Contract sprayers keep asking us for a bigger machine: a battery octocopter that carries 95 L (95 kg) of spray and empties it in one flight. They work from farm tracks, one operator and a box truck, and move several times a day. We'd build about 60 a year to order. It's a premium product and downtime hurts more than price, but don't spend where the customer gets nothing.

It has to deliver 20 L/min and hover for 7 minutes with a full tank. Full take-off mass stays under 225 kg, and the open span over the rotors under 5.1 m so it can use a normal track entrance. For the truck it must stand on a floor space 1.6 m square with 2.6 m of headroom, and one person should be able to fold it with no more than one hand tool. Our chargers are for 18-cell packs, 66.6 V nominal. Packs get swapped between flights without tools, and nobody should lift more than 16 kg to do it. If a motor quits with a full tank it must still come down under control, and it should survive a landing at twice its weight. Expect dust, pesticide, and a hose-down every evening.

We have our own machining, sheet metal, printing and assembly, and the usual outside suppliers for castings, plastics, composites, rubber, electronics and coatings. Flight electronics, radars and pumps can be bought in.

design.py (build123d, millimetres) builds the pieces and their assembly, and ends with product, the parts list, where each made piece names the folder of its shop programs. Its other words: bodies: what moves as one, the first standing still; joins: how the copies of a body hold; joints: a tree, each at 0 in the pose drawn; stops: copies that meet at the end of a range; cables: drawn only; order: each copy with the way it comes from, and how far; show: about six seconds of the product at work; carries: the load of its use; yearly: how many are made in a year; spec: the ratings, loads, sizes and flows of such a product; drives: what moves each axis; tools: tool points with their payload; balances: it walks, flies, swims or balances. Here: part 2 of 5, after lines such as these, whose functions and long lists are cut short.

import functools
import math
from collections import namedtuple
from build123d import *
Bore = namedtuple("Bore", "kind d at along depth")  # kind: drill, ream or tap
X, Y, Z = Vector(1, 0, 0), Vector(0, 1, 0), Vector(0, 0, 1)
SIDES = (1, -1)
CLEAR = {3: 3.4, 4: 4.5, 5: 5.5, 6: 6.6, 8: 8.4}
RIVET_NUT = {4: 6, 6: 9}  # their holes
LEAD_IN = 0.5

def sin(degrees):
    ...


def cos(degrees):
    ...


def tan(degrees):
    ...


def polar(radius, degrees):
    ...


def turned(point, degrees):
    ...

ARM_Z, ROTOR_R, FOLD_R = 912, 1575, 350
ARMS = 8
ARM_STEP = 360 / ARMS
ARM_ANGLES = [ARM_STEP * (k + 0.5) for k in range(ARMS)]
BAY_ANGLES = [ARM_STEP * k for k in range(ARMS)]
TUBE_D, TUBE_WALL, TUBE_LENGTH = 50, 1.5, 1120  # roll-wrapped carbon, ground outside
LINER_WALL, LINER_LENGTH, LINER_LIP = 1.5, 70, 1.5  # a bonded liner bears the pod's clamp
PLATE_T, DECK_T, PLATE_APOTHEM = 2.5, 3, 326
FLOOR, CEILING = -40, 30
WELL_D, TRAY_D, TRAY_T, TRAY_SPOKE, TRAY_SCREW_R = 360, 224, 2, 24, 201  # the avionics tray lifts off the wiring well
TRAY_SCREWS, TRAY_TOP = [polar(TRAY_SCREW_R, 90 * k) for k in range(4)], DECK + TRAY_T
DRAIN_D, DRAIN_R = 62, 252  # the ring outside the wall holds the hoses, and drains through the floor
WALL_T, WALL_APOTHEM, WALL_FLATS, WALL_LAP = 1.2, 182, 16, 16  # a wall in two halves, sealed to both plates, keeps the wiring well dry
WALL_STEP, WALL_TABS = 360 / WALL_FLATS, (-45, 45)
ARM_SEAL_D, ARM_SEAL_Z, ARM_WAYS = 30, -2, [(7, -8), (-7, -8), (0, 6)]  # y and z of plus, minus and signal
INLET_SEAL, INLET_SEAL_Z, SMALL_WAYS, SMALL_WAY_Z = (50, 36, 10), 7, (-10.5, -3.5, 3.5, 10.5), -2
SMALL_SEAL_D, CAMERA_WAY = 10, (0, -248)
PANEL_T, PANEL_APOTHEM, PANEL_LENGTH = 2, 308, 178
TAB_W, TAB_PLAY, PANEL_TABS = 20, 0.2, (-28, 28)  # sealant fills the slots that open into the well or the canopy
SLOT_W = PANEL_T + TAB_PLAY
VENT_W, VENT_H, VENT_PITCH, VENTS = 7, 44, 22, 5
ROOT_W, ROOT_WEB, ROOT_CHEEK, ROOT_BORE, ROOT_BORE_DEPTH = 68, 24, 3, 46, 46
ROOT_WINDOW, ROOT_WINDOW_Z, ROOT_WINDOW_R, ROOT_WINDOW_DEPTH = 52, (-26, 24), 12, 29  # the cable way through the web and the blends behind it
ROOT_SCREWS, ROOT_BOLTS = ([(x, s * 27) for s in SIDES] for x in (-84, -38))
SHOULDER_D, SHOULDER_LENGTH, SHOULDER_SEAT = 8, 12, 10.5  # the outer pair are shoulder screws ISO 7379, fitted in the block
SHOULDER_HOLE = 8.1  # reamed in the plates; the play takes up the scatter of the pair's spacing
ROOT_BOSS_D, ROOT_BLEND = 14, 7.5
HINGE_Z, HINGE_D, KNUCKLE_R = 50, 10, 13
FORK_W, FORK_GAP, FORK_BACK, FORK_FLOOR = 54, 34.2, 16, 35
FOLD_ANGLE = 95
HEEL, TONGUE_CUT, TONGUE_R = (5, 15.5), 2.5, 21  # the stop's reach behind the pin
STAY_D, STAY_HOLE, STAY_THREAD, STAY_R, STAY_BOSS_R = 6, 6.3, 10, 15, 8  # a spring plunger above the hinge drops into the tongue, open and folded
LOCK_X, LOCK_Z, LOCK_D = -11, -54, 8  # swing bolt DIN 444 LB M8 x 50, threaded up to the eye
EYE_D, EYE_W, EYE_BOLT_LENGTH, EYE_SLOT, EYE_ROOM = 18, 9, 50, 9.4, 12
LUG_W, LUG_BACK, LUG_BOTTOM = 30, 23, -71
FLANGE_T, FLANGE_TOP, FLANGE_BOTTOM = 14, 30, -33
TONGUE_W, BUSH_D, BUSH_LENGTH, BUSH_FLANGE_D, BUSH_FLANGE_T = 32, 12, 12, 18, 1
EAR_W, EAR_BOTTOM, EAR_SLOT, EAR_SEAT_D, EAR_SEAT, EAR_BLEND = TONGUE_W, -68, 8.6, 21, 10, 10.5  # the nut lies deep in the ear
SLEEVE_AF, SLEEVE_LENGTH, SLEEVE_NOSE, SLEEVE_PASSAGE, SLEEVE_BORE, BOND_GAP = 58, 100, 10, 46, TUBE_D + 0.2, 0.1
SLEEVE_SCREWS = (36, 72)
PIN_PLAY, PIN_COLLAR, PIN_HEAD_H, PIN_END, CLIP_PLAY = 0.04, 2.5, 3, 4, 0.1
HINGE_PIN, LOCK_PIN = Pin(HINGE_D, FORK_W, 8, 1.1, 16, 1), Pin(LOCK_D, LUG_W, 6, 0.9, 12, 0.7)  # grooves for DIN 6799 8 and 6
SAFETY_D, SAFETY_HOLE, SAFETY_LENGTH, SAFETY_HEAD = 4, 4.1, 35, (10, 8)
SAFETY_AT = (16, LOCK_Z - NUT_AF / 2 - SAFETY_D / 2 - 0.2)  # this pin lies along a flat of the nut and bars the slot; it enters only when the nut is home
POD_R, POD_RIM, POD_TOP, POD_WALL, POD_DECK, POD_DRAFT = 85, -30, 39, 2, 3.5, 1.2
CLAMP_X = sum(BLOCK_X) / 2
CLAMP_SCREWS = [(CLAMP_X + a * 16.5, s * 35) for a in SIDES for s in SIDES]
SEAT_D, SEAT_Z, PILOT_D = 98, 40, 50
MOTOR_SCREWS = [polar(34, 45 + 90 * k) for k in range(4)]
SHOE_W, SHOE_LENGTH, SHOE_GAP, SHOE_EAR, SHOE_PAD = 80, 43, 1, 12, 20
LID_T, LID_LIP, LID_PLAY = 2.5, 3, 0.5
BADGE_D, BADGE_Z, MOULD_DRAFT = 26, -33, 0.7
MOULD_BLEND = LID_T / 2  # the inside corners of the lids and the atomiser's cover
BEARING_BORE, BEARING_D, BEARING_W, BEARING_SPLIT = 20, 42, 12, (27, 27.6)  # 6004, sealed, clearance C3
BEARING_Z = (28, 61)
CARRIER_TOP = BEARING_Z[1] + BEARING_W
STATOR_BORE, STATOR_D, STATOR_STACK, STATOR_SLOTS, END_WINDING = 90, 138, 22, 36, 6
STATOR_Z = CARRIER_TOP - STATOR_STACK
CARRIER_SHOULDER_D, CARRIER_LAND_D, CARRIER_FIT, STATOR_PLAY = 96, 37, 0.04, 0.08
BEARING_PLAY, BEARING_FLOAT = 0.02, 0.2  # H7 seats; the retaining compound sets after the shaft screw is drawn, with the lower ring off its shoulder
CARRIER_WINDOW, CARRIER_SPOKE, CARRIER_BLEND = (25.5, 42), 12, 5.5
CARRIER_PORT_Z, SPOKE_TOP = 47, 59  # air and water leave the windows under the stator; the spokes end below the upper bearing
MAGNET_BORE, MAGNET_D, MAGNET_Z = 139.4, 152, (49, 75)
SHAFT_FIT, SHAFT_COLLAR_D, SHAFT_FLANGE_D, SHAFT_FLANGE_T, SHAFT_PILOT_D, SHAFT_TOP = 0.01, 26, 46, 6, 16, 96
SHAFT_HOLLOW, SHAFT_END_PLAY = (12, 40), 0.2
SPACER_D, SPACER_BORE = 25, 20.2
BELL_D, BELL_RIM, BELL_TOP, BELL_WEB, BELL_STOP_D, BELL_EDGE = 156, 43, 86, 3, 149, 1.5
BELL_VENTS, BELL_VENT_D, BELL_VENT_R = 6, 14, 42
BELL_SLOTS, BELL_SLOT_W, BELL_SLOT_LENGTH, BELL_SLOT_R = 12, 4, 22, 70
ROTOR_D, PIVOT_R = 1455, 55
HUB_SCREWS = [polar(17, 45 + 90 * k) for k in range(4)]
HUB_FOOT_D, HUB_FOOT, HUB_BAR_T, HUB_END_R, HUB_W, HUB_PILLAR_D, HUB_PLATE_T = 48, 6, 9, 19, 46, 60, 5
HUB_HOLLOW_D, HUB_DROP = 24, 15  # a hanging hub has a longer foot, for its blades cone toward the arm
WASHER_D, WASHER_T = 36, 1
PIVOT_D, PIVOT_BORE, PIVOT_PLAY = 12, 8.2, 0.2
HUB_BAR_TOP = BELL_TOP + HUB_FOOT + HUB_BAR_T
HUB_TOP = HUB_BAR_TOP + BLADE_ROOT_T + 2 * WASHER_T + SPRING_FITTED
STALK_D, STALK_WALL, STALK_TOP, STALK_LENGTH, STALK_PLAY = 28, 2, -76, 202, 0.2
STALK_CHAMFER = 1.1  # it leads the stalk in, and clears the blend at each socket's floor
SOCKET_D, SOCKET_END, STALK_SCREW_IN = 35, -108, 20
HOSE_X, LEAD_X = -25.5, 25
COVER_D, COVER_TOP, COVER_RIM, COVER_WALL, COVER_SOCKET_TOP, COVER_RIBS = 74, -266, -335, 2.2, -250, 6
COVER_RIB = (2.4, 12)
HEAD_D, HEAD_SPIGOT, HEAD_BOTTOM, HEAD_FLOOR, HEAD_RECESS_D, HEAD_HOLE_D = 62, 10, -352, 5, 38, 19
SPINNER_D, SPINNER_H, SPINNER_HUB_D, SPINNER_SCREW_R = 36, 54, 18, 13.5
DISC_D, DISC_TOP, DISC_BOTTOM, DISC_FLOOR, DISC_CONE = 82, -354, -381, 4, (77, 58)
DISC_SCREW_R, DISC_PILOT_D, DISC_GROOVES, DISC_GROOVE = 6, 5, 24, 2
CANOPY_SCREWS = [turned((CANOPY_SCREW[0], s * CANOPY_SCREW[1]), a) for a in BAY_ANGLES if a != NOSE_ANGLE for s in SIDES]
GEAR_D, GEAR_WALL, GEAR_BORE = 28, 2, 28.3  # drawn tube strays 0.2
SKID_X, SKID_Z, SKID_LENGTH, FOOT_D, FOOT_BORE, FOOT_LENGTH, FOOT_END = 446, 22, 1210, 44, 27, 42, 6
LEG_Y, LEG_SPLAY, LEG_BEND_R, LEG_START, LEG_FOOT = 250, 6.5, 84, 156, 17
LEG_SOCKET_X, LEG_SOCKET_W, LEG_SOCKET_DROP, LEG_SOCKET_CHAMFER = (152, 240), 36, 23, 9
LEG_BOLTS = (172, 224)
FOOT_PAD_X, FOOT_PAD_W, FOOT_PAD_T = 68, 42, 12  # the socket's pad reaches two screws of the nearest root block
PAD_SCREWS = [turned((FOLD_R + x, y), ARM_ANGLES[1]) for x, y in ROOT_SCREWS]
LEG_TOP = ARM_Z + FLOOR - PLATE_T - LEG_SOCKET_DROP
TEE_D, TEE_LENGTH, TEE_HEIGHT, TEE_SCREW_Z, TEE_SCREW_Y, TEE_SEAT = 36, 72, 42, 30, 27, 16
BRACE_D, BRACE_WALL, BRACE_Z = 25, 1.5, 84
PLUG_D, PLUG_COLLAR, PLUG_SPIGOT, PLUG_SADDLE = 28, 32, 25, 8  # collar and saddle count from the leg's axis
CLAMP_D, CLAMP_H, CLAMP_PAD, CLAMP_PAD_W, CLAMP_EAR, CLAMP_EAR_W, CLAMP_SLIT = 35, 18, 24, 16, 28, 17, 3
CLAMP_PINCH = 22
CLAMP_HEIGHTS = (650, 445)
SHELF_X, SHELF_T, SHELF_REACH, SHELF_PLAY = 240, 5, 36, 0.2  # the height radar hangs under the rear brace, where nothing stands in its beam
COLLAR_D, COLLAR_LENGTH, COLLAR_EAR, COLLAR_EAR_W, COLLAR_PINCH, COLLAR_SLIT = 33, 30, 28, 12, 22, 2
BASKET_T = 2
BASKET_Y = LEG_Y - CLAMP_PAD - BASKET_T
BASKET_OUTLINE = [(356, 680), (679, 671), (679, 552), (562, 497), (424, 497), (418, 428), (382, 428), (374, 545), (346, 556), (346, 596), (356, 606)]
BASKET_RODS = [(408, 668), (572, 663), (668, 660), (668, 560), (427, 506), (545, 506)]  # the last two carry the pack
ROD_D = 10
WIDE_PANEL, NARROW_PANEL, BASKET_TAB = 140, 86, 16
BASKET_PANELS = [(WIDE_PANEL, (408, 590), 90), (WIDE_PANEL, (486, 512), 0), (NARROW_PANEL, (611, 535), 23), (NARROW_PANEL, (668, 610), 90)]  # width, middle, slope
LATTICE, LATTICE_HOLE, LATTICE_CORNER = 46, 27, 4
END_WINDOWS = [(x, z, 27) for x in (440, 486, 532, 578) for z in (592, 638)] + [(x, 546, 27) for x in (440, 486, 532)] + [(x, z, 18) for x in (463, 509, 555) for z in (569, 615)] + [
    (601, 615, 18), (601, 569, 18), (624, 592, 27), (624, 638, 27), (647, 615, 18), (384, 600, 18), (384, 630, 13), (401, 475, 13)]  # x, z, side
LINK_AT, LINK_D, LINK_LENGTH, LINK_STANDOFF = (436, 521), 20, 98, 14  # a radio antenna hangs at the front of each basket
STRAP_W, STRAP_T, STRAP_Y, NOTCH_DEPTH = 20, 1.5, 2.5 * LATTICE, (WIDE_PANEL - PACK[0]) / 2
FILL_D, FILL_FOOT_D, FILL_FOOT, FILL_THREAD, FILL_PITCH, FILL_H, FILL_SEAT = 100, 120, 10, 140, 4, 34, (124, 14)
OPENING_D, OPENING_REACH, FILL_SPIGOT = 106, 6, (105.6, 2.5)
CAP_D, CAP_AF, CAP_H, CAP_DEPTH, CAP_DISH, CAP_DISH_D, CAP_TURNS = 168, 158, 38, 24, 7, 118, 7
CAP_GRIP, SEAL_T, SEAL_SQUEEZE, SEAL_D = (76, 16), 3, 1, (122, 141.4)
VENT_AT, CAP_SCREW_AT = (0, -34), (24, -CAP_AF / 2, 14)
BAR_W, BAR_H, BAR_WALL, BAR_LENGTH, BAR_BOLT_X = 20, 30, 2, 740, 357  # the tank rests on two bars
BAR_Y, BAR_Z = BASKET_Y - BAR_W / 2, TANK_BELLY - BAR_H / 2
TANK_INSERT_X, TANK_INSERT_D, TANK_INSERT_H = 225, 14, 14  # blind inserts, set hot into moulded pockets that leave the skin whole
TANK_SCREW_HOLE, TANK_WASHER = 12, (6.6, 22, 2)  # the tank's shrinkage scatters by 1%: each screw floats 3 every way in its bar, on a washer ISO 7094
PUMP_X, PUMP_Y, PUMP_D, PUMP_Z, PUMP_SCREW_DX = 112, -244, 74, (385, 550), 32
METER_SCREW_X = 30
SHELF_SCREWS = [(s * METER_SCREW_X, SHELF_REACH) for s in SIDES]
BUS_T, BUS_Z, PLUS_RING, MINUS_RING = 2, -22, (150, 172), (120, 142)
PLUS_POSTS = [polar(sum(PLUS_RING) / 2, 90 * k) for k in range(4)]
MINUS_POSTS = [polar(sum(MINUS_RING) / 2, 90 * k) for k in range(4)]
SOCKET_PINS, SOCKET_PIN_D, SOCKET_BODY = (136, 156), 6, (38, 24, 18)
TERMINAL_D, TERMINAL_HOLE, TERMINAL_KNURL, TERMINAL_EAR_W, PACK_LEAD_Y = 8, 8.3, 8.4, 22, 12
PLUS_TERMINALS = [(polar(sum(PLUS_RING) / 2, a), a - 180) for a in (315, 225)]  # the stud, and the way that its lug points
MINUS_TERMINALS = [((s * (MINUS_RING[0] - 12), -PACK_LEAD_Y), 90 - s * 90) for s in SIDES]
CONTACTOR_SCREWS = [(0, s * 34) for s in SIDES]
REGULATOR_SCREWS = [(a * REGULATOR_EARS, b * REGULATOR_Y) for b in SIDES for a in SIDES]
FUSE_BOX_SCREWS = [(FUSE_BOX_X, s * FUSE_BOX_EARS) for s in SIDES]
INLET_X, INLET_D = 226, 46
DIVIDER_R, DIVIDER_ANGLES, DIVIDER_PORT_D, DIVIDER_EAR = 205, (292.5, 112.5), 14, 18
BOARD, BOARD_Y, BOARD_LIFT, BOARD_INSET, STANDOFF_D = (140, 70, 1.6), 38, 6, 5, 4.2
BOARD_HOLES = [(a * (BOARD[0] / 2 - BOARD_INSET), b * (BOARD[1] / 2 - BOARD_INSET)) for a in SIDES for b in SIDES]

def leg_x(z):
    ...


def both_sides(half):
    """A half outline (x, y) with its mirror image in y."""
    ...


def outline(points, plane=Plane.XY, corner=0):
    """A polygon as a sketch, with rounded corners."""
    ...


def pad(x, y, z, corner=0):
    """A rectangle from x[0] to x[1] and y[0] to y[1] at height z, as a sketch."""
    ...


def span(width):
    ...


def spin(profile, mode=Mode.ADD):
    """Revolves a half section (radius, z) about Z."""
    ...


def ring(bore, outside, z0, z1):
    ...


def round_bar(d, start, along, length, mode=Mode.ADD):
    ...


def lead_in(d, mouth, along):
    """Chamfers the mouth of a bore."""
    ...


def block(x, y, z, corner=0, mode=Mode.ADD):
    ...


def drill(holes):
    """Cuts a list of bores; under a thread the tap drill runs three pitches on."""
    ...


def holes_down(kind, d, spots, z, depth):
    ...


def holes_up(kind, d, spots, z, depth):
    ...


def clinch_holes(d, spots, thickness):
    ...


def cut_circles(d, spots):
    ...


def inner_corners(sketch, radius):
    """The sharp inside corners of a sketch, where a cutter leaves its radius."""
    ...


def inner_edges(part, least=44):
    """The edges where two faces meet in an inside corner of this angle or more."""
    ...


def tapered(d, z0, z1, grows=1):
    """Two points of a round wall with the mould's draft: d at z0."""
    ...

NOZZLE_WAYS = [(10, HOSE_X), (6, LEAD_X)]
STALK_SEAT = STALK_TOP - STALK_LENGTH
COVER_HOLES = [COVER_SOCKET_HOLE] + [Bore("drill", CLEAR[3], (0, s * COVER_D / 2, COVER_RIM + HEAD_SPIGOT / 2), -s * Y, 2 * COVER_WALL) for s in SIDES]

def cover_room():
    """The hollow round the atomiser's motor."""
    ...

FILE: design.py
def moulded_cover():
    rim, shoulder = tapered(COVER_D, COVER_RIM, COVER_TOP - 1.5, -1)
    with BuildPart() as cover:
        spin([(0, COVER_RIM), rim, shoulder, (shoulder[0] - 1.5, COVER_TOP), *tapered(SOCKET_D, COVER_TOP, COVER_SOCKET_TOP, -1),
              *tapered(STALK_D + STALK_PLAY, STALK_SEAT, COVER_SOCKET_TOP)[::-1], (0, STALK_SEAT)])
        lean = (COVER_TOP - COVER_RIM) * tan(MOULD_DRAFT)
        for k in range(COVER_RIBS):
            ends = [pad((COVER_D / 2 - COVER_WALL - inset, COVER_D / 2 + COVER_RIB[0] / 2 - inset), span(COVER_RIB[1] - 2 * inset), z) for inset, z in ((0, COVER_RIM), (lean, COVER_TOP - 4))]
            loft([end.rotate(Axis.Z, 360 * k / COVER_RIBS) for end in ends], ruled=True)
        add(cover_room(), mode=Mode.SUBTRACT)
        fillet(inner_edges(cover.part).filter_by(lambda edge: edge.is_closed), MOULD_BLEND)
        drill([Bore("drill", d, (x, 0, COVER_TOP), -Z, LID_T) for d, x in NOZZLE_WAYS])
    return cover.part


def make_atomiser_cover():
    with BuildPart() as cover:
        add(moulded_cover())
        drill(COVER_HOLES)
    return cover.part


def make_clamp_shoe():
    half = [(SHOE_W / 2, -SHOE_GAP), (SHOE_W / 2, -SHOE_GAP - SHOE_EAR), (SHOE_PAD / 2, POD_RIM)]
    with BuildPart() as shoe:
        with BuildSketch(Plane.YZ):
            Polygon(*((-y, z) for y, z in half), *reversed(half), align=None)
            Circle(TUBE_D / 2, mode=Mode.SUBTRACT)
        extrude(amount=SHOE_LENGTH / 2, both=True)
        drill(SHOE_HOLES)
    return shoe.part


SHOE_HOLES = holes_down("tap", 5, [(x - CLAMP_X, y) for x, y in CLAMP_SCREWS], -SHOE_GAP, SHOE_EAR + 5) + holes_up("tap", 5, [(0, 0)], POD_RIM, 6)


# ---- Motor and hub

def carrier_profile():
    """Outside, then bore, each from the lower end up."""
    (low, high), floor = BEARING_Z, BEARING_Z[0] + BEARING_W + BEARING_FLOAT
    pilot, seat, bore, land = (PILOT_D - CARRIER_FIT) / 2, (STATOR_BORE - STATOR_PLAY) / 2, (BEARING_D + BEARING_PLAY) / 2, CARRIER_LAND_D / 2
    outside = [(pilot - LEAD_IN, low), (pilot, low + LEAD_IN), (pilot, SEAT_Z), (CARRIER_SHOULDER_D / 2, SEAT_Z), (CARRIER_SHOULDER_D / 2, STATOR_Z),
               (seat, STATOR_Z), (seat, CARRIER_TOP - 2 * LEAD_IN), (seat - LEAD_IN, CARRIER_TOP)]
    inside = [(bore + LEAD_IN, low), (bore, low + LEAD_IN), (bore, floor), (land, floor), (land, high), (bore, high),
              (bore, CARRIER_TOP - LEAD_IN), (bore + LEAD_IN, CARRIER_TOP)]
    return outside, inside


def carrier_windows(reach):
    with BuildSketch(Plane.XY.offset(SEAT_Z)) as windows:
        Circle(reach)
        Circle(CARRIER_WINDOW[0], mode=Mode.SUBTRACT)
        for angle in (45, -45):
            Rectangle(3 * reach, CARRIER_SPOKE, rotation=angle, mode=Mode.SUBTRACT)
        fillet(windows.vertices().filter_by(lambda v: abs(v.Y) > 1e-6), CARRIER_BLEND)
    return windows.sketch


CARRIER_HOLES = holes_up("tap", 6, MOTOR_SCREWS, SEAT_Z, 14)


def make_stator_carrier():
    outside, inside = carrier_profile()
    with BuildPart() as carrier:
        spin(outside + inside[::-1])
        extrude(carrier_windows(CARRIER_WINDOW[1]), CARRIER_TOP - SEAT_Z, dir=Z, mode=Mode.SUBTRACT)
        extrude(carrier_windows(CARRIER_SHOULDER_D / 2 + 2 * CARRIER_BLEND), CARRIER_PORT_Z - SEAT_Z, dir=Z, mode=Mode.SUBTRACT)
        spin(ring(2 * CARRIER_WINDOW[0], 2 * CARRIER_WINDOW[1], SPOKE_TOP, CARRIER_TOP), Mode.SUBTRACT)
        drill(CARRIER_HOLES)
    return carrier.part


BELL_CEILING = BELL_TOP - BELL_WEB


def bell_profile():
    r, bore = BELL_D / 2, (MAGNET_D + BOND_GAP) / 2
    outside = [(r - LEAD_IN, BELL_RIM), (r, BELL_RIM + LEAD_IN), (r, BELL_TOP - BELL_EDGE), (r - BELL_EDGE, BELL_TOP)]
    inside = [(bore + LEAD_IN, BELL_RIM), (bore, BELL_RIM + LEAD_IN), (bore, MAGNET_Z[1]), (BELL_STOP_D / 2, MAGNET_Z[1]), (BELL_STOP_D / 2, BELL_CEILING),
              (SHAFT_PILOT_D / 2, BELL_CEILING), (SHAFT_PILOT_D / 2, BELL_TOP)]
    return outside, inside


BELL_HOLES = holes_down("drill", CLEAR[5], HUB_SCREWS, BELL_TOP, BELL_WEB) + holes_down(
    "drill", BELL_VENT_D, [polar(BELL_VENT_R, 360 * (k + 0.5) / BELL_VENTS) for k in range(BELL_VENTS)], BELL_TOP, BELL_WEB)


def make_rotor_bell():
    outside, inside = bell_profile()
    with BuildPart() as bell:
        spin(outside + inside[::-1])
        with BuildSketch(Plane.XY.offset(BELL_CEILING)):
            with PolarLocations(BELL_SLOT_R, BELL_SLOTS):
                SlotOverall(BELL_SLOT_LENGTH, BELL_SLOT_W, rotation=90)
        extrude(amount=BELL_WEB, mode=Mode.SUBTRACT)
        drill(BELL_HOLES)
    return bell.part


SHAFT_END, SHAFT_FLANGE_Z = BEARING_Z[0] + SHAFT_END_PLAY, BELL_CEILING - SHAFT_FLANGE_T
SHAFT_HOLES = holes_down("tap", 5, HUB_SCREWS, BELL_CEILING, SHAFT_FLANGE_T)
SHAFT_END_HOLES = [Bore("tap", 8, (0, 0, SHAFT_END), Z, 17), Bore("drill", SHAFT_HOLLOW[0], (0, 0, SHAFT_TOP), -Z, SHAFT_HOLLOW[1])]


def shaft_profile():
    seat, pilot = (BEARING_BORE + SHAFT_FIT) / 2, (SHAFT_PILOT_D - PIN_PLAY) / 2
    return [(seat - LEAD_IN, SHAFT_END), (seat, SHAFT_END + 2 * LEAD_IN), (seat, CARRIER_TOP), (SHAFT_COLLAR_D / 2, CARRIER_TOP), (SHAFT_COLLAR_D / 2, SHAFT_FLANGE_Z),
            (SHAFT_FLANGE_D / 2, SHAFT_FLANGE_Z), (SHAFT_FLANGE_D / 2, BELL_CEILING), (pilot, BELL_CEILING), (pilot, SHAFT_TOP - LEAD_IN), (pilot - LEAD_IN, SHAFT_TOP)]


def make_rotor_shaft():
    with BuildPart() as shaft:
        spin([(0, SHAFT_END), *shaft_profile(), (0, SHAFT_TOP)])
        drill(SHAFT_HOLES + SHAFT_END_HOLES)
    return shaft.part


SPACER_LENGTH = BEARING_Z[1] - BEARING_Z[0] - BEARING_W
PIVOT_LENGTH = HUB_TOP - HUB_BAR_TOP


def make_bearing_spacer():
    with BuildPart() as spacer:
        spin(ring(SPACER_BORE, SPACER_D, 0, SPACER_LENGTH))
    return spacer.part


def make_pivot_bush():
    with BuildPart() as bush:
        spin(ring(PIVOT_BORE, PIVOT_D, 0, PIVOT_LENGTH))
    return bush.part


def make_friction_washer():
    with BuildPart() as washer:
        spin(ring(PIVOT_D + 2 * PIVOT_PLAY, WASHER_D, 0, WASHER_T))
    return washer.part


PIVOTS = [(s * PIVOT_R, 0) for s in SIDES]


def hub_holes(sole):
    return (holes_down("drill", CLEAR[5], HUB_SCREWS, HUB_TOP, HUB_TOP - sole) + holes_down("ream", SHAFT_PILOT_D, [(0, 0)], HUB_TOP, HUB_TOP - sole)
            + holes_down("tap", 8, PIVOTS, HUB_BAR_TOP, HUB_BAR_T))


def hub_hollow(sole):
    """The floor of the hollow above the shaft's pilot."""
    return sole + SHAFT_TOP - BELL_TOP


def hub_outline(z):
    with BuildSketch(Plane.XY.offset(z)) as bar:
        add(outline(both_sides([(PIVOT_R, HUB_END_R), (HUB_PILLAR_D / 2, HUB_W / 2), (-HUB_PILLAR_D / 2, HUB_W / 2), (-PIVOT_R, HUB_END_R)])))
        with Locations(*PIVOTS):
            Circle(HUB_END_R)
    return bar.sketch


def rotor_hub(sole):
    underside = HUB_BAR_TOP - HUB_BAR_T
    with BuildPart() as hub:
        extrude(hub_outline(underside), HUB_BAR_T, dir=Z)
        for d, z0, z1 in ((HUB_FOOT_D, sole, underside), (HUB_PILLAR_D, HUB_BAR_TOP, HUB_TOP)):
            with BuildSketch(Plane.XY.offset(z0)):
                Circle(d / 2)
                Rectangle(d, HUB_W, mode=Mode.INTERSECT)
            extrude(amount=z1 - z0)
        round_bar(HUB_HOLLOW_D, (0, 0, HUB_TOP), -Z, HUB_TOP - hub_hollow(sole), Mode.SUBTRACT)
        lead_in(SHAFT_PILOT_D, (0, 0, sole), Z)
        drill(hub_holes(sole))
    return hub.part


def make_rotor_hub():
    return rotor_hub(BELL_TOP)


def make_hanging_hub():
    return rotor_hub(BELL_TOP - HUB_DROP)


def make_hub_plate():
    with BuildPart() as plate:
        with BuildSketch():
            add(hub_outline(0))
            cut_circles(CLEAR[5], HUB_SCREWS)
            cut_circles(CLEAR[8], PIVOTS)
        extrude(amount=HUB_PLATE_T)
    return plate.part


# ---- Nozzle

STALK_HOLES = [Bore("drill", 4.2, (0, STALK_D / 2, z), -Y, STALK_D) for z in (STALK_SCREW_IN, STALK_LENGTH - STALK_SCREW_IN)]


def tube(d, wall, length, holes):
    with BuildPart() as piece:
        spin(ring(d - 2 * wall, d, 0, length))
        drill(holes)
    return piece.part


def stalk_profile():
    r = STALK_D / 2
    return [(r - STALK_CHAMFER, 0), (r, STALK_CHAMFER), (r, STALK_LENGTH - STALK_CHAMFER), (r - STALK_CHAMFER, STALK_LENGTH)]


def make_nozzle_stalk():
    bore = STALK_D / 2 - STALK_WALL
    with BuildPart() as stalk:
        spin([(bore, 0), *stalk_profile(), (bore, STALK_LENGTH)])
        drill(STALK_HOLES)
    return stalk.part


HEAD_TOP, HEAD_SPIGOT_D, SPINNER_Z = COVER_RIM + HEAD_SPIGOT, COVER_D - 2 * COVER_WALL - 0.4, HEAD_BOTTOM + HEAD_FLOOR
SPINNER_SCREWS = [(0, s * SPINNER_SCREW_R) for s in SIDES]
HEAD_HOLES = (holes_up("drill", CLEAR[3], SPINNER_SCREWS, HEAD_BOTTOM, HEAD_FLOOR) + holes_up("drill", 4, [(HOSE_X, 0)], HEAD_BOTTOM, HEAD_TOP - HEAD_BOTTOM)
              + holes_down("tap", 8, [(HOSE_X, 0)], HEAD_TOP, 10) + [Bore("tap", 3, (0, s * HEAD_SPIGOT_D / 2, HEAD_TOP - HEAD_SPIGOT / 2), -s * Y, 8) for s in SIDES])


def head_profile():
    r, spigot = HEAD_D / 2, HEAD_SPIGOT_D / 2
    outside = [(r - LEAD_IN, HEAD_BOTTOM), (r, HEAD_BOTTOM + LEAD_IN), (r, COVER_RIM), (spigot, COVER_RIM), (spigot, HEAD_TOP - LEAD_IN), (spigot - LEAD_IN, HEAD_TOP)]
    inside = [(HEAD_HOLE_D / 2, HEAD_BOTTOM), (HEAD_HOLE_D / 2, SPINNER_Z), (HEAD_RECESS_D / 2, SPINNER_Z), (HEAD_RECESS_D / 2, HEAD_TOP - LEAD_IN), (HEAD_RECESS_D / 2 + LEAD_IN, HEAD_TOP)]
    return outside, inside


def make_atomiser_head():
    outside, inside = head_profile()
    with BuildPart() as head:
        spin(outside + inside[::-1])
        drill(HEAD_HOLES)
    return head.part


DISC_SCREWS = [(s * DISC_SCREW_R, 0) for s in SIDES]
DISC_HOLES = holes_down("drill", CLEAR[3], DISC_SCREWS, DISC_BOTTOM + DISC_FLOOR, DISC_FLOOR)


def disc_profile():
    r, floor = DISC_D / 2, DISC_BOTTOM + DISC_FLOOR
    outside = [(r - 1, DISC_BOTTOM), (r, DISC_BOTTOM + 1), (r, DISC_TOP)]
    inside = [(DISC_PILOT_D / 2, DISC_BOTTOM), (DISC_PILOT_D / 2, floor), (DISC_CONE[1] / 2, floor), (DISC_CONE[0] / 2, DISC_TOP)]
    return outside, inside


def make_spray_disc():
    outside, inside = disc_profile()
    with BuildPart() as disc:
        spin(outside + inside[::-1])
        with BuildSketch(Plane.XY.offset(DISC_TOP)):
            with PolarLocations(DISC_CONE[0] / 2, DISC_GROOVES):
                Rectangle(4 * DISC_GROOVE, DISC_GROOVE)
        extrude(amount=-DISC_GROOVE, mode=Mode.SUBTRACT)
        drill(DISC_HOLES)
    return disc.part


# ---- Arm and fold

TUBE_START = FOLD_R + FLANGE_T
LOCATING_AT = ROTOR_R + CLAMP_X - TUBE_START
TUBE_HOLES = [Bore("drill", 4.2, (0, TUBE_D / 2, x - FLANGE_T), -Y, TUBE_D) for x in SLEEVE_SCREWS] + [Bore("drill", 5.1, (TUBE_D / 2, 0, LOCATING_AT), -X, 3 * TUBE_WALL)]


def make_arm_tube():
    return tube(TUBE_D, TUBE_WALL, TUBE_LENGTH, TUBE_HOLES)


LINER_D = TUBE_D - 2 * TUBE_WALL - 2 * BOND_GAP
LINER_HOLES = [Bore("drill", 5.1, (LINER_D / 2, 0, LOCATING_AT - TUBE_LENGTH), -X, 3 * LINER_WALL)]


def liner_profile():
    """z = 0 is the tube's end."""
    r, lip = LINER_D / 2, TUBE_D / 2 - LEAD_IN
    return [(r - LEAD_IN, -LINER_LENGTH), (r, LEAD_IN - LINER_LENGTH), (r, 0), (lip, 0), (lip, LINER_LIP)]


def make_tube_liner():
    bore = LINER_D / 2 - LINER_WALL
    with BuildPart() as liner:
        spin([(bore, -LINER_LENGTH), *liner_profile(), (bore, LINER_LIP)])
        drill(LINER_HOLES)
    return liner.part


ROOT_TOP_HOLES = holes_down("tap", 6, ROOT_SCREWS, CEILING, 16) + holes_down("tap", 6, ROOT_BOLTS, CEILING, SHOULDER_SEAT + 12)
ROOT_BOTTOM_HOLES = holes_up("tap", 6, ROOT_SCREWS, FLOOR, 16) + holes_up("tap", 6, ROOT_BOLTS, FLOOR, SHOULDER_SEAT + 12)
ROOT_PIN_HOLES = [Bore("ream", HINGE_D, (0, FORK_W / 2, HINGE_Z), -Y, FORK_W), Bore("ream", LOCK_D, (LOCK_X, LUG_W / 2, LOCK_Z), -Y, LUG_W)]
ROOT_PIN_HOLES += [Bore("tap", STAY_THREAD, (0, s * FORK_W / 2, HINGE_Z + STAY_R), -s * Y, (FORK_W - FORK_GAP) / 2) for s in SIDES]  # tapped for either hand
FORK_TOP = HINGE_Z + STAY_R + STAY_BOSS_R


def root_plan():
    with BuildSketch(Plane.XY.offset(FLOOR)) as plan:
        add(pad((-ROOT_WEB, 0), span(ROOT_W), 0))
        for s in SIDES:
            add(pad((ROOT_SCREWS[0][0], 0), sorted((s * ROOT_W / 2, s * (ROOT_W / 2 - ROOT_CHEEK))), 0))
            add(pad((ROOT_BOLTS[0][0], 0), sorted((s * ROOT_W / 2, s * (ROOT_W / 2 - ROOT_BOSS_D))), 0))
        with Locations(*ROOT_SCREWS, *ROOT_BOLTS):
            Circle(ROOT_BOSS_D / 2)
        fillet(inner_corners(plan.sketch_local, ROOT_BLEND), ROOT_BLEND)
    return plan.sketch


def root_window(grown):
    low, high = ROOT_WINDOW_Z
    corners = [(-ROOT_WINDOW / 2 - grown, low - grown), (ROOT_WINDOW / 2 + grown, low - grown), (ROOT_WINDOW / 2 + grown, high + grown), (-ROOT_WINDOW / 2 - grown, high + grown)]
    return outline(corners, Plane.YZ, ROOT_WINDOW_R + grown)


def make_root_block():
    with BuildPart() as root:
        extrude(root_plan(), CEILING - FLOOR, dir=Z)
        with BuildSketch(Plane.XZ) as knuckle:
            Polygon((-FORK_BACK, CEILING), (0, CEILING), (0, FORK_FLOOR), (KNUCKLE_R, FORK_FLOOR), (KNUCKLE_R, HINGE_Z), (STAY_BOSS_R, FORK_TOP), (-STAY_BOSS_R, FORK_TOP),
                    (-FORK_BACK, HINGE_Z), align=None)
            fillet(knuckle.vertices().group_by(Axis.Y)[-1], STAY_BOSS_R)
        extrude(amount=FORK_W / 2, both=True)
        block(span(2 * FORK_BACK), span(FORK_GAP), (FORK_FLOOR, FORK_TOP), mode=Mode.SUBTRACT)
        block((-LUG_BACK, 0), span(LUG_W), (LUG_BOTTOM, FLOOR))
        eye_room = [(y, LOCK_Z + z) for y, z in both_sides([(EYE_SLOT / 2, EYE_ROOM), (-EYE_SLOT / 2, EYE_ROOM)])]
        extrude(outline(eye_room, Plane.YZ, 3.2), EYE_D / 2 + LEAD_IN - LOCK_X, dir=-X, mode=Mode.SUBTRACT)
        block((LOCK_X - LOCK_D / 2, 0), span(EYE_SLOT), (LUG_BOTTOM, LOCK_Z), mode=Mode.SUBTRACT)  # its floor stops the swinging bolt
        round_bar(ROOT_BORE, (0, 0, 0), -X, ROOT_BORE_DEPTH, Mode.SUBTRACT)
        extrude(root_window(0), ROOT_WINDOW_DEPTH, dir=-X, mode=Mode.SUBTRACT)
        loft([root_window(LEAD_IN), root_window(0).moved(Pos(-LEAD_IN, 0, 0))], ruled=True, mode=Mode.SUBTRACT)
        drill(holes_down("drill", SHOULDER_D, ROOT_BOLTS, CEILING, SHOULDER_SEAT) + holes_up("drill", SHOULDER_D, ROOT_BOLTS, FLOOR, SHOULDER_SEAT))
        drill(ROOT_TOP_HOLES + ROOT_BOTTOM_HOLES + ROOT_PIN_HOLES)
    return root.part


SLEEVE_HOLES = [Bore("tap", 4, (x, s * SLEEVE_AF / 2, 0), -s * Y, 5) for x in SLEEVE_SCREWS for s in SIDES] + [Bore("ream", BUSH_D, (0, TONGUE_W / 2, HINGE_Z), -Y, TONGUE_W)]
TONGUE_HOLES = [Bore("drill", STAY_HOLE, (x, TONGUE_W / 2, HINGE_Z + z), -Y, TONGUE_W) for x, z in (turned((0, STAY_R), -angle) for angle in (0, FOLD_ANGLE))]
SAFETY_HOLES = [Bore("drill", SAFETY_HOLE, (SAFETY_AT[0], s * EAR_W / 2, SAFETY_AT[1]), -s * Y, EAR_W / 2) for s in SIDES]


def make_arm_sleeve():
    drop = HINGE_Z - FORK_FLOOR
    heel = [turned((-reach, -drop), -FOLD_ANGLE) for reach in HEEL]
    tongue = [(0, -drop - 5), (0, -KNUCKLE_R), (-TONGUE_CUT, -KNUCKLE_R), (-KNUCKLE_R, -TONGUE_CUT), *heel, (-STAY_BOSS_R, TONGUE_R), (TONGUE_R, TONGUE_R), (TONGUE_R, -drop - 5)]
    with BuildPart() as sleeve:
        with BuildSketch(Plane.YZ) as flange:
            add(pad(span(ROOT_W), (FLANGE_BOTTOM, FLANGE_TOP), 0, 8))
            add(pad(span(EAR_W), (EAR_BOTTOM, HINGE_Z - KNUCKLE_R), 0, 3))
            fillet([v for v in inner_corners(flange.sketch_local, 1) if v.Y < 0], ROOT_BLEND)
        extrude(amount=FLANGE_T)
        with BuildSketch(Plane.YZ.offset(FLANGE_T)) as web:
            RegularPolygon(SLEEVE_AF / 2, 8, major_radius=False, rotation=22.5)
            add(pad(span(EAR_W), (EAR_BOTTOM, HINGE_Z - KNUCKLE_R), 0, 3))
            fillet(web.vertices().filter_by(lambda v: abs(abs(v.X) - EAR_W / 2) < 1e-6 and abs(v.Y) < SLEEVE_AF / 2), EAR_BLEND)
        extrude(amount=TONGUE_R - FLANGE_T)
        with BuildSketch(Plane.XZ) as knuckle:
            Polygon(*((x, HINGE_Z + z) for x, z in reversed(tongue)), align=None)
            fillet(knuckle.vertices().group_by(Axis.X)[-1].sort_by(Axis.Y)[-1], TONGUE_R)
        extrude(amount=TONGUE_W / 2, both=True)
        with BuildSketch(Plane.YZ.offset(FLANGE_T)):
            RegularPolygon(SLEEVE_AF / 2, 8, major_radius=False, rotation=22.5)
        extrude(amount=SLEEVE_LENGTH - SLEEVE_NOSE - FLANGE_T)
        round_bar(SLEEVE_AF - 2, (FLANGE_T, 0, 0), X, SLEEVE_LENGTH - FLANGE_T)
        with BuildSketch(Plane.YZ):
            with Locations((0, EAR_BOTTOM)):
                SlotCenterToCenter(2 * (LOCK_Z - EAR_BOTTOM), EAR_SLOT, rotation=90)
        extrude(amount=TONGUE_R, mode=Mode.SUBTRACT)
        round_bar(SLEEVE_BORE, (FLANGE_T, 0, 0), X, SLEEVE_LENGTH, Mode.SUBTRACT)
        round_bar(SLEEVE_PASSAGE, (0, 0, 0), X, FLANGE_T, Mode.SUBTRACT)
        round_bar(EAR_SEAT_D, (EAR_SEAT, 0, LOCK_Z), X, TONGUE_R, Mode.SUBTRACT)
        lead_in(SLEEVE_BORE, (SLEEVE_LENGTH, 0, 0), -X)
        lead_in(SLEEVE_PASSAGE, (0, 0, 0), X)
        for s in SIDES:
            lead_in(BUSH_D, (0, s * TONGUE_W / 2, HINGE_Z), -s * Y)
        drill(SLEEVE_HOLES + TONGUE_HOLES + SAFETY_HOLES)
    return sleeve.part


def pin_profile(pin):
    """From the head's outer face to the tip; z = 0 is under the head."""
    r, head, tip = (pin.d - PIN_PLAY) / 2, pin.d / 2 + PIN_COLLAR, pin.grip + CLIP_PLAY + PIN_END
    return [(head - LEAD_IN, -PIN_HEAD_H), (head, LEAD_IN - PIN_HEAD_H), (head, 0), (r, 0), (r, tip - 2 * LEAD_IN), (r - 2 * LEAD_IN, tip)]


def pin_groove(pin):
    return pin.grip + CLIP_PLAY, pin.grip + CLIP_PLAY + pin.groove_w


def headed_pin(pin):
    profile = pin_profile(pin)
    with BuildPart() as piece:
        spin([(0, profile[0][1]), *profile, (0, profile[-1][1])])
        spin(ring(pin.groove, pin.clip_d, *pin_groove(pin)), Mode.SUBTRACT)
    return piece.part


def make_hinge_pin():
    return headed_pin(HINGE_PIN)


def make_lock_pin():
    return headed_pin(LOCK_PIN)


# ---- Centre frame

def round_all_arms(spots):
    return [turned((FOLD_R + x, y), angle) for angle in ARM_ANGLES for x, y in spots]


LEG_BOLT_SPOTS = [(a * x, b * LEG_Y) for a in SIDES for b in SIDES for x in LEG_BOLTS]
DIVIDER_SCREWS = [polar(DIVIDER_R + DIVIDER_EAR, a) for a in DIVIDER_ANGLES]
BAY_SCREWS = REGULATOR_SCREWS + FUSE_BOX_SCREWS + DIVIDER_SCREWS

LOWER_PLATE_HOLES = (clinch_holes(6, PLUS_POSTS + MINUS_POSTS + LEG_BOLT_SPOTS, PLATE_T) + clinch_holes(5, CONTACTOR_SCREWS, PLATE_T)
                     + clinch_holes(4, BAY_SCREWS, PLATE_T) + holes_down("ream", SHOULDER_HOLE, round_all_arms(ROOT_BOLTS), PLATE_T, PLATE_T))
UPPER_PLATE_HOLES = clinch_holes(4, CANOPY_SCREWS + TRAY_SCREWS, DECK_T) + holes_down("ream", SHOULDER_HOLE, round_all_arms(ROOT_BOLTS), DECK_T, DECK_T)
BOARD_POSTS = [(x, BOARD_Y + y) for x, y in BOARD_HOLES]
TRAY_HOLES = holes_down("drill", STANDOFF_D, BOARD_POSTS, TRAY_T, TRAY_T)


def plate_holes():
    cut_circles(CLEAR[6], round_all_arms(ROOT_SCREWS))
    with PolarLocations(PANEL_APOTHEM, ARMS):
        with Locations(*((0, y) for y in PANEL_TABS)):
            Rectangle(SLOT_W, TAB_W + TAB_PLAY, mode=Mode.SUBTRACT)


def lower_plate_blank():
    with BuildSketch() as blank:
        RegularPolygon(PLATE_APOTHEM, 2 * ARMS, major_radius=False, rotation=ARM_STEP / 4)
        with Locations(*((a * sum(LEG_SOCKET_X) / 2, b * LEG_Y) for a in SIDES for b in SIDES)):
            RectangleRounded(LEG_SOCKET_X[1] - LEG_SOCKET_X[0], LEG_SOCKET_W, 6)
        plate_holes()
        cut_circles(INLET_D, [(s * INLET_X, 0) for s in SIDES])
        cut_circles(DIVIDER_PORT_D + 1, [polar(DIVIDER_R, a) for a in DIVIDER_ANGLES])
        cut_circles(DRAIN_D, [polar(DRAIN_R, a) for a in BAY_ANGLES if a % 180])
        with PolarLocations(WALL_APOTHEM + WALL_T / 2, 2 * len(WALL_TABS), WALL_TABS[0]):
            Rectangle(SLOT_W, TAB_W + 2 * TAB_PLAY, mode=Mode.SUBTRACT)
    return blank.sketch


def upper_plate_blank():
    with BuildSketch() as blank:
        RegularPolygon(PLATE_APOTHEM, 2 * ARMS, major_radius=False, rotation=ARM_STEP / 4)
        Circle(WELL_D / 2, mode=Mode.SUBTRACT)
        plate_holes()
        cut_circles(SMALL_SEAL_D, [CAMERA_WAY])
    return blank.sketch


def tray_blank():
    with BuildSketch() as blank:
        Circle(TRAY_D / 2)
        for angle in (0, 90):
            SlotCenterToCenter(2 * TRAY_SCREW_R, TRAY_SPOKE, rotation=angle)
        fillet(inner_corners(blank.sketch_local, 1), 10)
        cut_circles(CLEAR[4], TRAY_SCREWS)
    return blank.sketch


def flat(sketch, thickness, holes=()):
    with BuildPart() as piece:
        extrude(sketch, thickness, dir=Z)
        drill(holes)
    return piece.part


def make_lower_plate():
    return flat(lower_plate_blank(), PLATE_T, LOWER_PLATE_HOLES)


def make_upper_plate():
    return flat(upper_plate_blank(), DECK_T, UPPER_PLATE_HOLES)


def make_avionics_tray():
    return flat(tray_blank(), TRAY_T, TRAY_HOLES)


def make_side_panel():
    with BuildSketch() as blank:
        Rectangle(PANEL_LENGTH, CEILING - FLOOR)
        with Locations(*((x, 0) for x in PANEL_TABS)):
            Rectangle(TAB_W, CEILING - FLOOR + 2 * (PLATE_T - TAB_PLAY))
        with GridLocations(VENT_PITCH, 1, VENTS, 1):
            SlotOverall(VENT_H, VENT_W, rotation=90, mode=Mode.SUBTRACT)
    return flat(blank.sketch, PANEL_T)


def wall_line(radius):
    """The corners of a half wall at this apothem; its last flat lies outside the other half's first."""
    reach, side = radius * tan(WALL_STEP / 2), WALL_T / tan(WALL_STEP)
    corners = [turned((radius, reach), WALL_STEP * k - 90) for k in range(WALL_FLATS // 2 - 1)]
    return [(-WALL_LAP / 2, -radius), *corners, (reach - side, radius + WALL_T), (-WALL_LAP / 2, radius + WALL_T)]


def wall_openings():
    """The holes for the seals, each with the angle of its flat; y is the height."""
    arm, inlet = Pos(0, ARM_SEAL_Z) * Circle(ARM_SEAL_D / 2, mode=Mode.PRIVATE), Pos(0, INLET_SEAL_Z) * RectangleRounded(*INLET_SEAL, mode=Mode.PRIVATE)
    return [(0, inlet), *((angle - 90, arm) for angle in ARM_ANGLES[:ARMS // 2])]


def wall_face(angle, radius):
    return Plane((*polar(radius, angle), 0), (*polar(1, angle + 90), 0), (*polar(1, angle), 0))


def make_well_wall():
    openings = wall_openings()
    with BuildPart() as wall:
        with BuildSketch(Plane.XY.offset(FLOOR)):
            with BuildLine():
                FilletPolyline(*wall_line(WALL_APOTHEM), radius=WALL_T)
                FilletPolyline(*wall_line(WALL_APOTHEM + WALL_T), radius=2 * WALL_T)
                for end in (0, -1):
                    Line(wall_line(WALL_APOTHEM)[end], wall_line(WALL_APOTHEM + WALL_T)[end])
            make_face()
        extrude(amount=CEILING - FLOOR, dir=Z)
        for angle in WALL_TABS:
            extrude(wall_face(angle, WALL_APOTHEM) * pad(span(TAB_W), (FLOOR - PLATE_T + TAB_PLAY, FLOOR), 0), WALL_T)
        for angle, opening in openings:
            extrude(wall_face(angle, WALL_APOTHEM) * opening, WALL_T, mode=Mode.SUBTRACT)
    return wall.part


PLUS_HOLES, MINUS_HOLES = (holes_down("drill", TERMINAL_HOLE, [spot for spot, _ in terminals], BUS_T, BUS_T) for terminals in (PLUS_TERMINALS, MINUS_TERMINALS))


def busbar_blank(radii, posts, pin_r, terminals):
    with BuildSketch() as blank:
        Circle(radii[1])
        Circle(radii[0], mode=Mode.SUBTRACT)
        for spot, angle in terminals:
            if math.hypot(*spot) < radii[0]:
                with Locations(Pos(spot) * Rot(0, 0, angle) * Pos(TERMINAL_EAR_W / 2, 0)):
                    SlotCenterToCenter(TERMINAL_EAR_W, TERMINAL_EAR_W)
        cut_circles(CLEAR[6], posts)
        cut_circles(SOCKET_PIN_D + 0.2, [polar(pin_r, a) for a in ARM_ANGLES])
    return blank.sketch


def plus_blank():
    return busbar_blank(PLUS_RING, PLUS_POSTS, SOCKET_PINS[1], PLUS_TERMINALS)


def minus_blank():
    return busbar_blank(MINUS_RING, MINUS_POSTS, SOCKET_PINS[0], MINUS_TERMINALS)


def make_plus_busbar():
    return flat(plus_blank(), BUS_T, PLUS_HOLES)


def make_minus_busbar():
    return flat(minus_blank(), BUS_T, MINUS_HOLES)


def make_hub_board():
    with BuildSketch() as blank:
        Rectangle(*BOARD[:2])
        cut_circles(3.2, BOARD_HOLES)
    return flat(blank.sketch, BOARD[2])


# ---- Landing gear

LEG_BEND = 90 - LEG_SPLAY
LEG_STRAIGHT = leg_x(LEG_TOP) - LEG_BEND_R * tan(LEG_BEND / 2) - LEG_START
LEG_DOWN = Vector(sin(LEG_SPLAY), 0, -cos(LEG_SPLAY))
LEG_OUT = Vector(cos(LEG_SPLAY), 0, sin(LEG_SPLAY))
LEG_SHANK = (LEG_TOP - SKID_Z) / cos(LEG_SPLAY) - LEG_BEND_R * tan(LEG_BEND / 2) - LEG_FOOT + 1
SKID_AT, BRACE_AT = Vector(SKID_X, 0, SKID_Z), Vector(leg_x(BRACE_Z), 0, BRACE_Z)
LEG_HOLES = holes_down("drill", CLEAR[6], [(x, 0) for x in LEG_BOLTS], LEG_TOP + GEAR_D / 2, GEAR_D) + [
    Bore("drill", CLEAR[6], tuple(BRACE_AT + LEG_OUT * GEAR_D / 2), -LEG_OUT, GEAR_D),
    Bore("drill", 4.2, tuple(SKID_AT - LEG_DOWN * TEE_SCREW_Z + LEG_OUT * GEAR_D / 2), -LEG_OUT, GEAR_D)]


def make_leg():
    with BuildPart() as leg:
        with BuildLine(Plane.XZ):
            top = Line((LEG_START, LEG_TOP), (LEG_START + LEG_STRAIGHT, LEG_TOP))
            bend = JernArc(top @ 1, top % 1, LEG_BEND_R, -LEG_BEND)
            Line(bend @ 1, bend @ 1 + (bend % 1) * LEG_SHANK)
        with BuildSketch(Plane((LEG_START, 0, LEG_TOP), z_dir=X)):
            Circle(GEAR_D / 2)
            Circle(GEAR_D / 2 - GEAR_WALL, mode=Mode.SUBTRACT)
        sweep()
        drill(LEG_HOLES)
    return leg.part


LEG_SOCKET_LENGTH, LEG_SOCKET_FOOT = LEG_SOCKET_X[1] - LEG_SOCKET_X[0], -LEG_SOCKET_W / 2
LEG_SEAT, PAD_END, PAD_UNDERSIDE = LEG_START - LEG_SOCKET_X[0], FOOT_PAD_X - LEG_SOCKET_X[0], LEG_SOCKET_DROP - FOOT_PAD_T
LEG_SOCKET_HOLES = holes_down("drill", CLEAR[6], [(x - LEG_SOCKET_X[0], 0) for x in LEG_BOLTS], LEG_SOCKET_DROP, LEG_SOCKET_DROP - LEG_SOCKET_FOOT)
PAD_HOLES = holes_down("drill", CLEAR[6], [(x - LEG_SOCKET_X[0], s * (y - LEG_Y)) for x, y in PAD_SCREWS for s in SIDES], LEG_SOCKET_DROP, FOOT_PAD_T)


def make_leg_socket():
    """The pad is drilled for either hand."""
    w, c = LEG_SOCKET_W / 2, LEG_SOCKET_CHAMFER
    half = [(w, LEG_SOCKET_DROP), (w, LEG_SOCKET_FOOT + c), (w - c, LEG_SOCKET_FOOT)]
    with BuildPart() as socket:
        with BuildSketch(Plane.YZ):
            Polygon(*((-y, z) for y, z in half), *reversed(half), align=None)
        extrude(amount=LEG_SOCKET_LENGTH)
        with BuildSketch(Plane.XY.offset(PAD_UNDERSIDE)) as plan:
            add(pad((PAD_END, 0), span(FOOT_PAD_W), 0))
            fillet(plan.vertices().group_by(Axis.X)[0], 8)
        extrude(amount=FOOT_PAD_T)
        round_bar(GEAR_BORE, (LEG_SEAT, 0, 0), X, LEG_SOCKET_LENGTH, Mode.SUBTRACT)
        lead_in(GEAR_BORE, (LEG_SOCKET_LENGTH, 0, 0), -X)
        drill(LEG_SOCKET_HOLES + PAD_HOLES)
    return socket.part


TEE_SCREWS = [(0, TEE_SCREW_Z), (TEE_SCREW_Y, 0)]
TEE_HOLES = [Bore("tap", 4, (s * TEE_D / 2, y, z), -s * X, 5) for s in SIDES for y, z in TEE_SCREWS]


def make_skid_tee():
    with BuildPart() as tee:
        round_bar(TEE_D, (0, -TEE_LENGTH / 2, 0), Y, TEE_LENGTH)
        block(span(TEE_D), span(TEE_D), (0, TEE_D / 2))  # the crotch is square
        round_bar(TEE_D, (0, 0, TEE_D / 2), Z, TEE_HEIGHT - TEE_D / 2)
        round_bar(GEAR_BORE, (0, -TEE_LENGTH / 2, 0), Y, TEE_LENGTH, Mode.SUBTRACT)
        round_bar(GEAR_BORE, (0, 0, TEE_SEAT), Z, TEE_HEIGHT, Mode.SUBTRACT)
        lead_in(GEAR_BORE, (0, 0, TEE_HEIGHT), -Z)
        for s in SIDES:
            lead_in(GEAR_BORE, (0, s * TEE_LENGTH / 2, 0), -s * Y)
        drill(TEE_HOLES)
    return tee.part


SKID_HOLES = [Bore("drill", 4.2, (GEAR_D / 2, 0, SKID_LENGTH / 2 + s * LEG_Y + TEE_SCREW_Y), -X, GEAR_D) for s in SIDES]


def make_skid():
    return tube(GEAR_D, GEAR_WALL, SKID_LENGTH, SKID_HOLES)


BRACE_LENGTH = 2 * (leg_x(BRACE_Z) - PLUG_COLLAR)


def make_cross_brace():
    return tube(BRACE_D, BRACE_WALL, BRACE_LENGTH, [])


PLUG_SCREW = Vector(-sin(LEG_SPLAY), 0, cos(LEG_SPLAY))  # square to the leg; the plug's z runs along the brace, from the leg's axis
PLUG_LEG = Vector(cos(LEG_SPLAY), 0, sin(LEG_SPLAY))
PLUG_HOLES = [Bore("tap", 6, tuple(PLUG_SCREW * (GEAR_D / 2 - 1)), PLUG_SCREW, 16)]


def plug_profile():
    spigot, end = (BRACE_D - 2 * BRACE_WALL - 2 * BOND_GAP) / 2, PLUG_COLLAR + PLUG_SPIGOT
    return [(PLUG_D / 2, PLUG_SADDLE), (PLUG_D / 2, PLUG_COLLAR), (spigot, PLUG_COLLAR), (spigot, end - 1), (spigot - 1, end)]


def make_brace_plug():
    profile = plug_profile()
    with BuildPart() as plug:
        spin([(0, profile[0][1]), *profile, (0, profile[-1][1])])
        round_bar(GEAR_D, -PLUG_LEG * PLUG_D, PLUG_LEG, 2 * PLUG_D, Mode.SUBTRACT)
        drill(PLUG_HOLES)
    return plug.part


CLAMP_HOLES = [Bore("tap", 6, (CLAMP_PAD, 0, 0), -X, CLAMP_PAD - GEAR_D / 2 + 1), Bore("drill", CLEAR[5], (-CLAMP_PINCH, CLAMP_EAR_W / 2, 0), -Y, CLAMP_EAR_W / 2),
               Bore("tap", 5, (-CLAMP_PINCH, -CLAMP_EAR_W / 2, 0), Y, CLAMP_EAR_W / 2 - 1)]


def leg_clamp_plan():
    with BuildSketch() as plan:
        Circle(CLAMP_D / 2)
        add(pad((0, CLAMP_PAD), span(CLAMP_PAD_W), 0))
        add(pad((-CLAMP_EAR, 0), span(CLAMP_EAR_W), 0))
        fillet(inner_corners(plan.sketch_local, 1), 5)
    return plan.sketch


def make_leg_clamp():
    with BuildPart() as clamp:
        extrude(leg_clamp_plan(), CLAMP_H / 2, both=True)
        Hole(GEAR_D / 2)
        block((-CLAMP_EAR, 0), span(CLAMP_SLIT), span(CLAMP_H), mode=Mode.SUBTRACT)
        for s in SIDES:
            lead_in(GEAR_D, (0, 0, s * CLAMP_H / 2), -s * Z)
        drill(CLAMP_HOLES)
    return clamp.part


def make_sensor_shelf():
    """A slit collar on the brace, with a shelf that has the radar under it and the compass on it."""
    with BuildPart() as shelf:
        round_bar(COLLAR_D, (-COLLAR_LENGTH / 2, 0, 0), X, COLLAR_LENGTH)
        block(span(COLLAR_LENGTH), (-COLLAR_EAR, 0), span(COLLAR_EAR_W), 3)
        block(span(COLLAR_LENGTH), (0, SHELF_REACH), span(SHELF_T))
        block(span(2 * METER_SCREW_X + 14), (COLLAR_D / 2, 2 * SHELF_REACH - COLLAR_D / 2), span(SHELF_T), 6)
        round_bar(BRACE_D + SHELF_PLAY, (-COLLAR_LENGTH / 2, 0, 0), X, COLLAR_LENGTH, Mode.SUBTRACT)
        block(span(COLLAR_LENGTH), (-COLLAR_EAR, 0), span(COLLAR_SLIT), mode=Mode.SUBTRACT)
        for s in SIDES:
            lead_in(BRACE_D + SHELF_PLAY, (s * COLLAR_LENGTH / 2, 0, 0), -s * X)
        drill(holes_down("drill", CLEAR[4], [(0, -COLLAR_PINCH), *SHELF_SCREWS], COLLAR_EAR_W / 2, COLLAR_EAR_W))
    return shelf.part


# ---- Baskets and tank fittings

def panel_tabs(width):
    return [s * (width / 2 - BASKET_TAB - 4) for s in SIDES]


def make_basket_end():
    with BuildSketch() as blank:
        add(outline(BASKET_OUTLINE, corner=8))
        cut_circles(CLEAR[5], BASKET_RODS)
        cut_circles(CLEAR[6], [(leg_x(z), z) for z in CLAMP_HEIGHTS] + [(BAR_BOLT_X, BAR_Z), LINK_AT])
        for width, middle, slope in BASKET_PANELS:
            with Locations(*(Vector(middle) + Vector(polar(along, slope)) for along in panel_tabs(width))):
                Rectangle(BASKET_TAB + TAB_PLAY, BASKET_T + TAB_PLAY, rotation=slope, mode=Mode.SUBTRACT)
        for x, z, side in END_WINDOWS:
            with Locations((x, z)):
                RectangleRounded(side, side, LATTICE_CORNER, rotation=45, mode=Mode.SUBTRACT)
    return flat(blank.sketch, BASKET_T)


def lattice_panel(width):
    rows, columns = round(width / LATTICE), int(2 * BASKET_Y / LATTICE)
    pitch = (width - 6) / rows
    with BuildSketch() as blank:
        Rectangle(width, 2 * BASKET_Y)
        with Locations(*((x, 0) for x in panel_tabs(width))):
            Rectangle(BASKET_TAB, 2 * (BASKET_Y + BASKET_T - TAB_PLAY))
        with GridLocations(pitch, LATTICE, rows, columns):
            RectangleRounded(LATTICE_HOLE, LATTICE_HOLE, LATTICE_CORNER, rotation=45, mode=Mode.SUBTRACT)
        with GridLocations(pitch, LATTICE, rows - 1, columns - 1):
            Circle(LATTICE_HOLE / 3, mode=Mode.SUBTRACT)
        with GridLocations(width, LATTICE, 2, columns - 1):
            RectangleRounded(2 * NOTCH_DEPTH, STRAP_W + 1, 2, mode=Mode.SUBTRACT)  # the straps lie in these notches
    return flat(blank.sketch, BASKET_T)


def make_wide_panel():
    return lattice_panel(WIDE_PANEL)


def make_narrow_panel():
    return lattice_panel(NARROW_PANEL)


ROD_HOLES = [Bore("tap", 5, (0, 0, 0), Z, 12), Bore("tap", 5, (0, 0, 2 * BASKET_Y), -Z, 12)]


def make_basket_rod():
    with BuildPart() as rod:
        round_bar(ROD_D, (0, 0, 0), Z, 2 * BASKET_Y)
        drill(ROD_HOLES)
    return rod.part


BAR_SCREW_X = [s * TANK_INSERT_X for s in SIDES]
BAR_RIG_X = [s * x for s in SIDES for x in (PUMP_X - PUMP_SCREW_DX, PUMP_X + PUMP_SCREW_DX, METER_SCREW_X)]
BAR_HOLES = (holes_down("drill", TANK_SCREW_HOLE, [(x, 0) for x in BAR_SCREW_X], BAR_H / 2, BAR_WALL) + holes_up("drill", TANK_SCREW_HOLE, [(x, 0) for x in BAR_SCREW_X], -BAR_H / 2, BAR_WALL)
             + holes_up("drill", RIVET_NUT[4], [(x, 0) for x in BAR_RIG_X], -BAR_H / 2, BAR_WALL)
             + [Bore("drill", RIVET_NUT[6], (s * BAR_BOLT_X, BAR_W / 2, 0), -Y, BAR_WALL) for s in SIDES])


def make_tank_bar():
    with BuildPart() as bar:
        with BuildSketch(Plane.YZ):
            RectangleRounded(BAR_W, BAR_H, BAR_WALL + 0.5)
            RectangleRounded(BAR_W - 2 * BAR_WALL, BAR_H - 2 * BAR_WALL, 0.5, mode=Mode.SUBTRACT)
        extrude(amount=BAR_LENGTH / 2, both=True)
        drill(BAR_HOLES)
    return bar.part


def neck_profile():
    r, foot, bore, seat = FILL_THREAD / 2, FILL_FOOT_D / 2, FILL_D / 2, FILL_SEAT[0] / 2
    spigot, end = FILL_SPIGOT[0] / 2, -FILL_SPIGOT[1]
    outside = [(spigot, end), (spigot, 0), (foot, 0), (foot, FILL_FOOT), (r - 3, FILL_FOOT), (r, FILL_FOOT + 3), (r, FILL_H - 3), (r - 3, FILL_H)]
    inside = [(bore, end), (bore, FILL_H - FILL_SEAT[1]), (seat, FILL_H - FILL_SEAT[1]), (seat, FILL_H)]
    return outside, inside


def make_filler_neck():
    outside, inside = neck_profile()
    with BuildPart() as neck:
        spin(outside + inside[::-1])
    return neck.part


def cap_profile():
    r, bore, relief = CAP_D / 2, FILL_THREAD / 2, CAP_DEPTH - 2 * FILL_PITCH
    outside = [(r, 0), (r, CAP_H - 8), (r - 12, CAP_H)]
    inside = [(bore + 1, 0), (bore, 1), (bore, relief), (bore + 0.5, relief), (bore + 0.5, CAP_DEPTH)]
    return outside, inside


CAP_HOLES = holes_down("tap", 12, [VENT_AT], CAP_H - CAP_DISH, CAP_H - CAP_DISH - CAP_DEPTH)
CAP_SCREW_HOLE = Bore("drill", 2.6, CAP_SCREW_AT, Y, 10.5)


def make_fill_cap():
    outside, inside = cap_profile()
    with BuildPart() as cap:
        spin([*outside, (0, CAP_H), (0, CAP_DEPTH), *inside[::-1]])
        with BuildSketch():
            RegularPolygon(CAP_AF / 2, 8, major_radius=False, rotation=22.5)
        extrude(amount=CAP_H, mode=Mode.INTERSECT)
        with BuildSketch(Plane.XY.offset(CAP_H)):
            Circle(CAP_DISH_D / 2)
            SlotOverall(*CAP_GRIP, mode=Mode.SUBTRACT)
        extrude(amount=-CAP_DISH, mode=Mode.SUBTRACT)
        drill([*CAP_HOLES, CAP_SCREW_HOLE])
    return cap.part


def make_cap_seal():
    with BuildPart() as seal:
        spin(ring(*SEAL_D, 0, SEAL_T))
    return seal.part
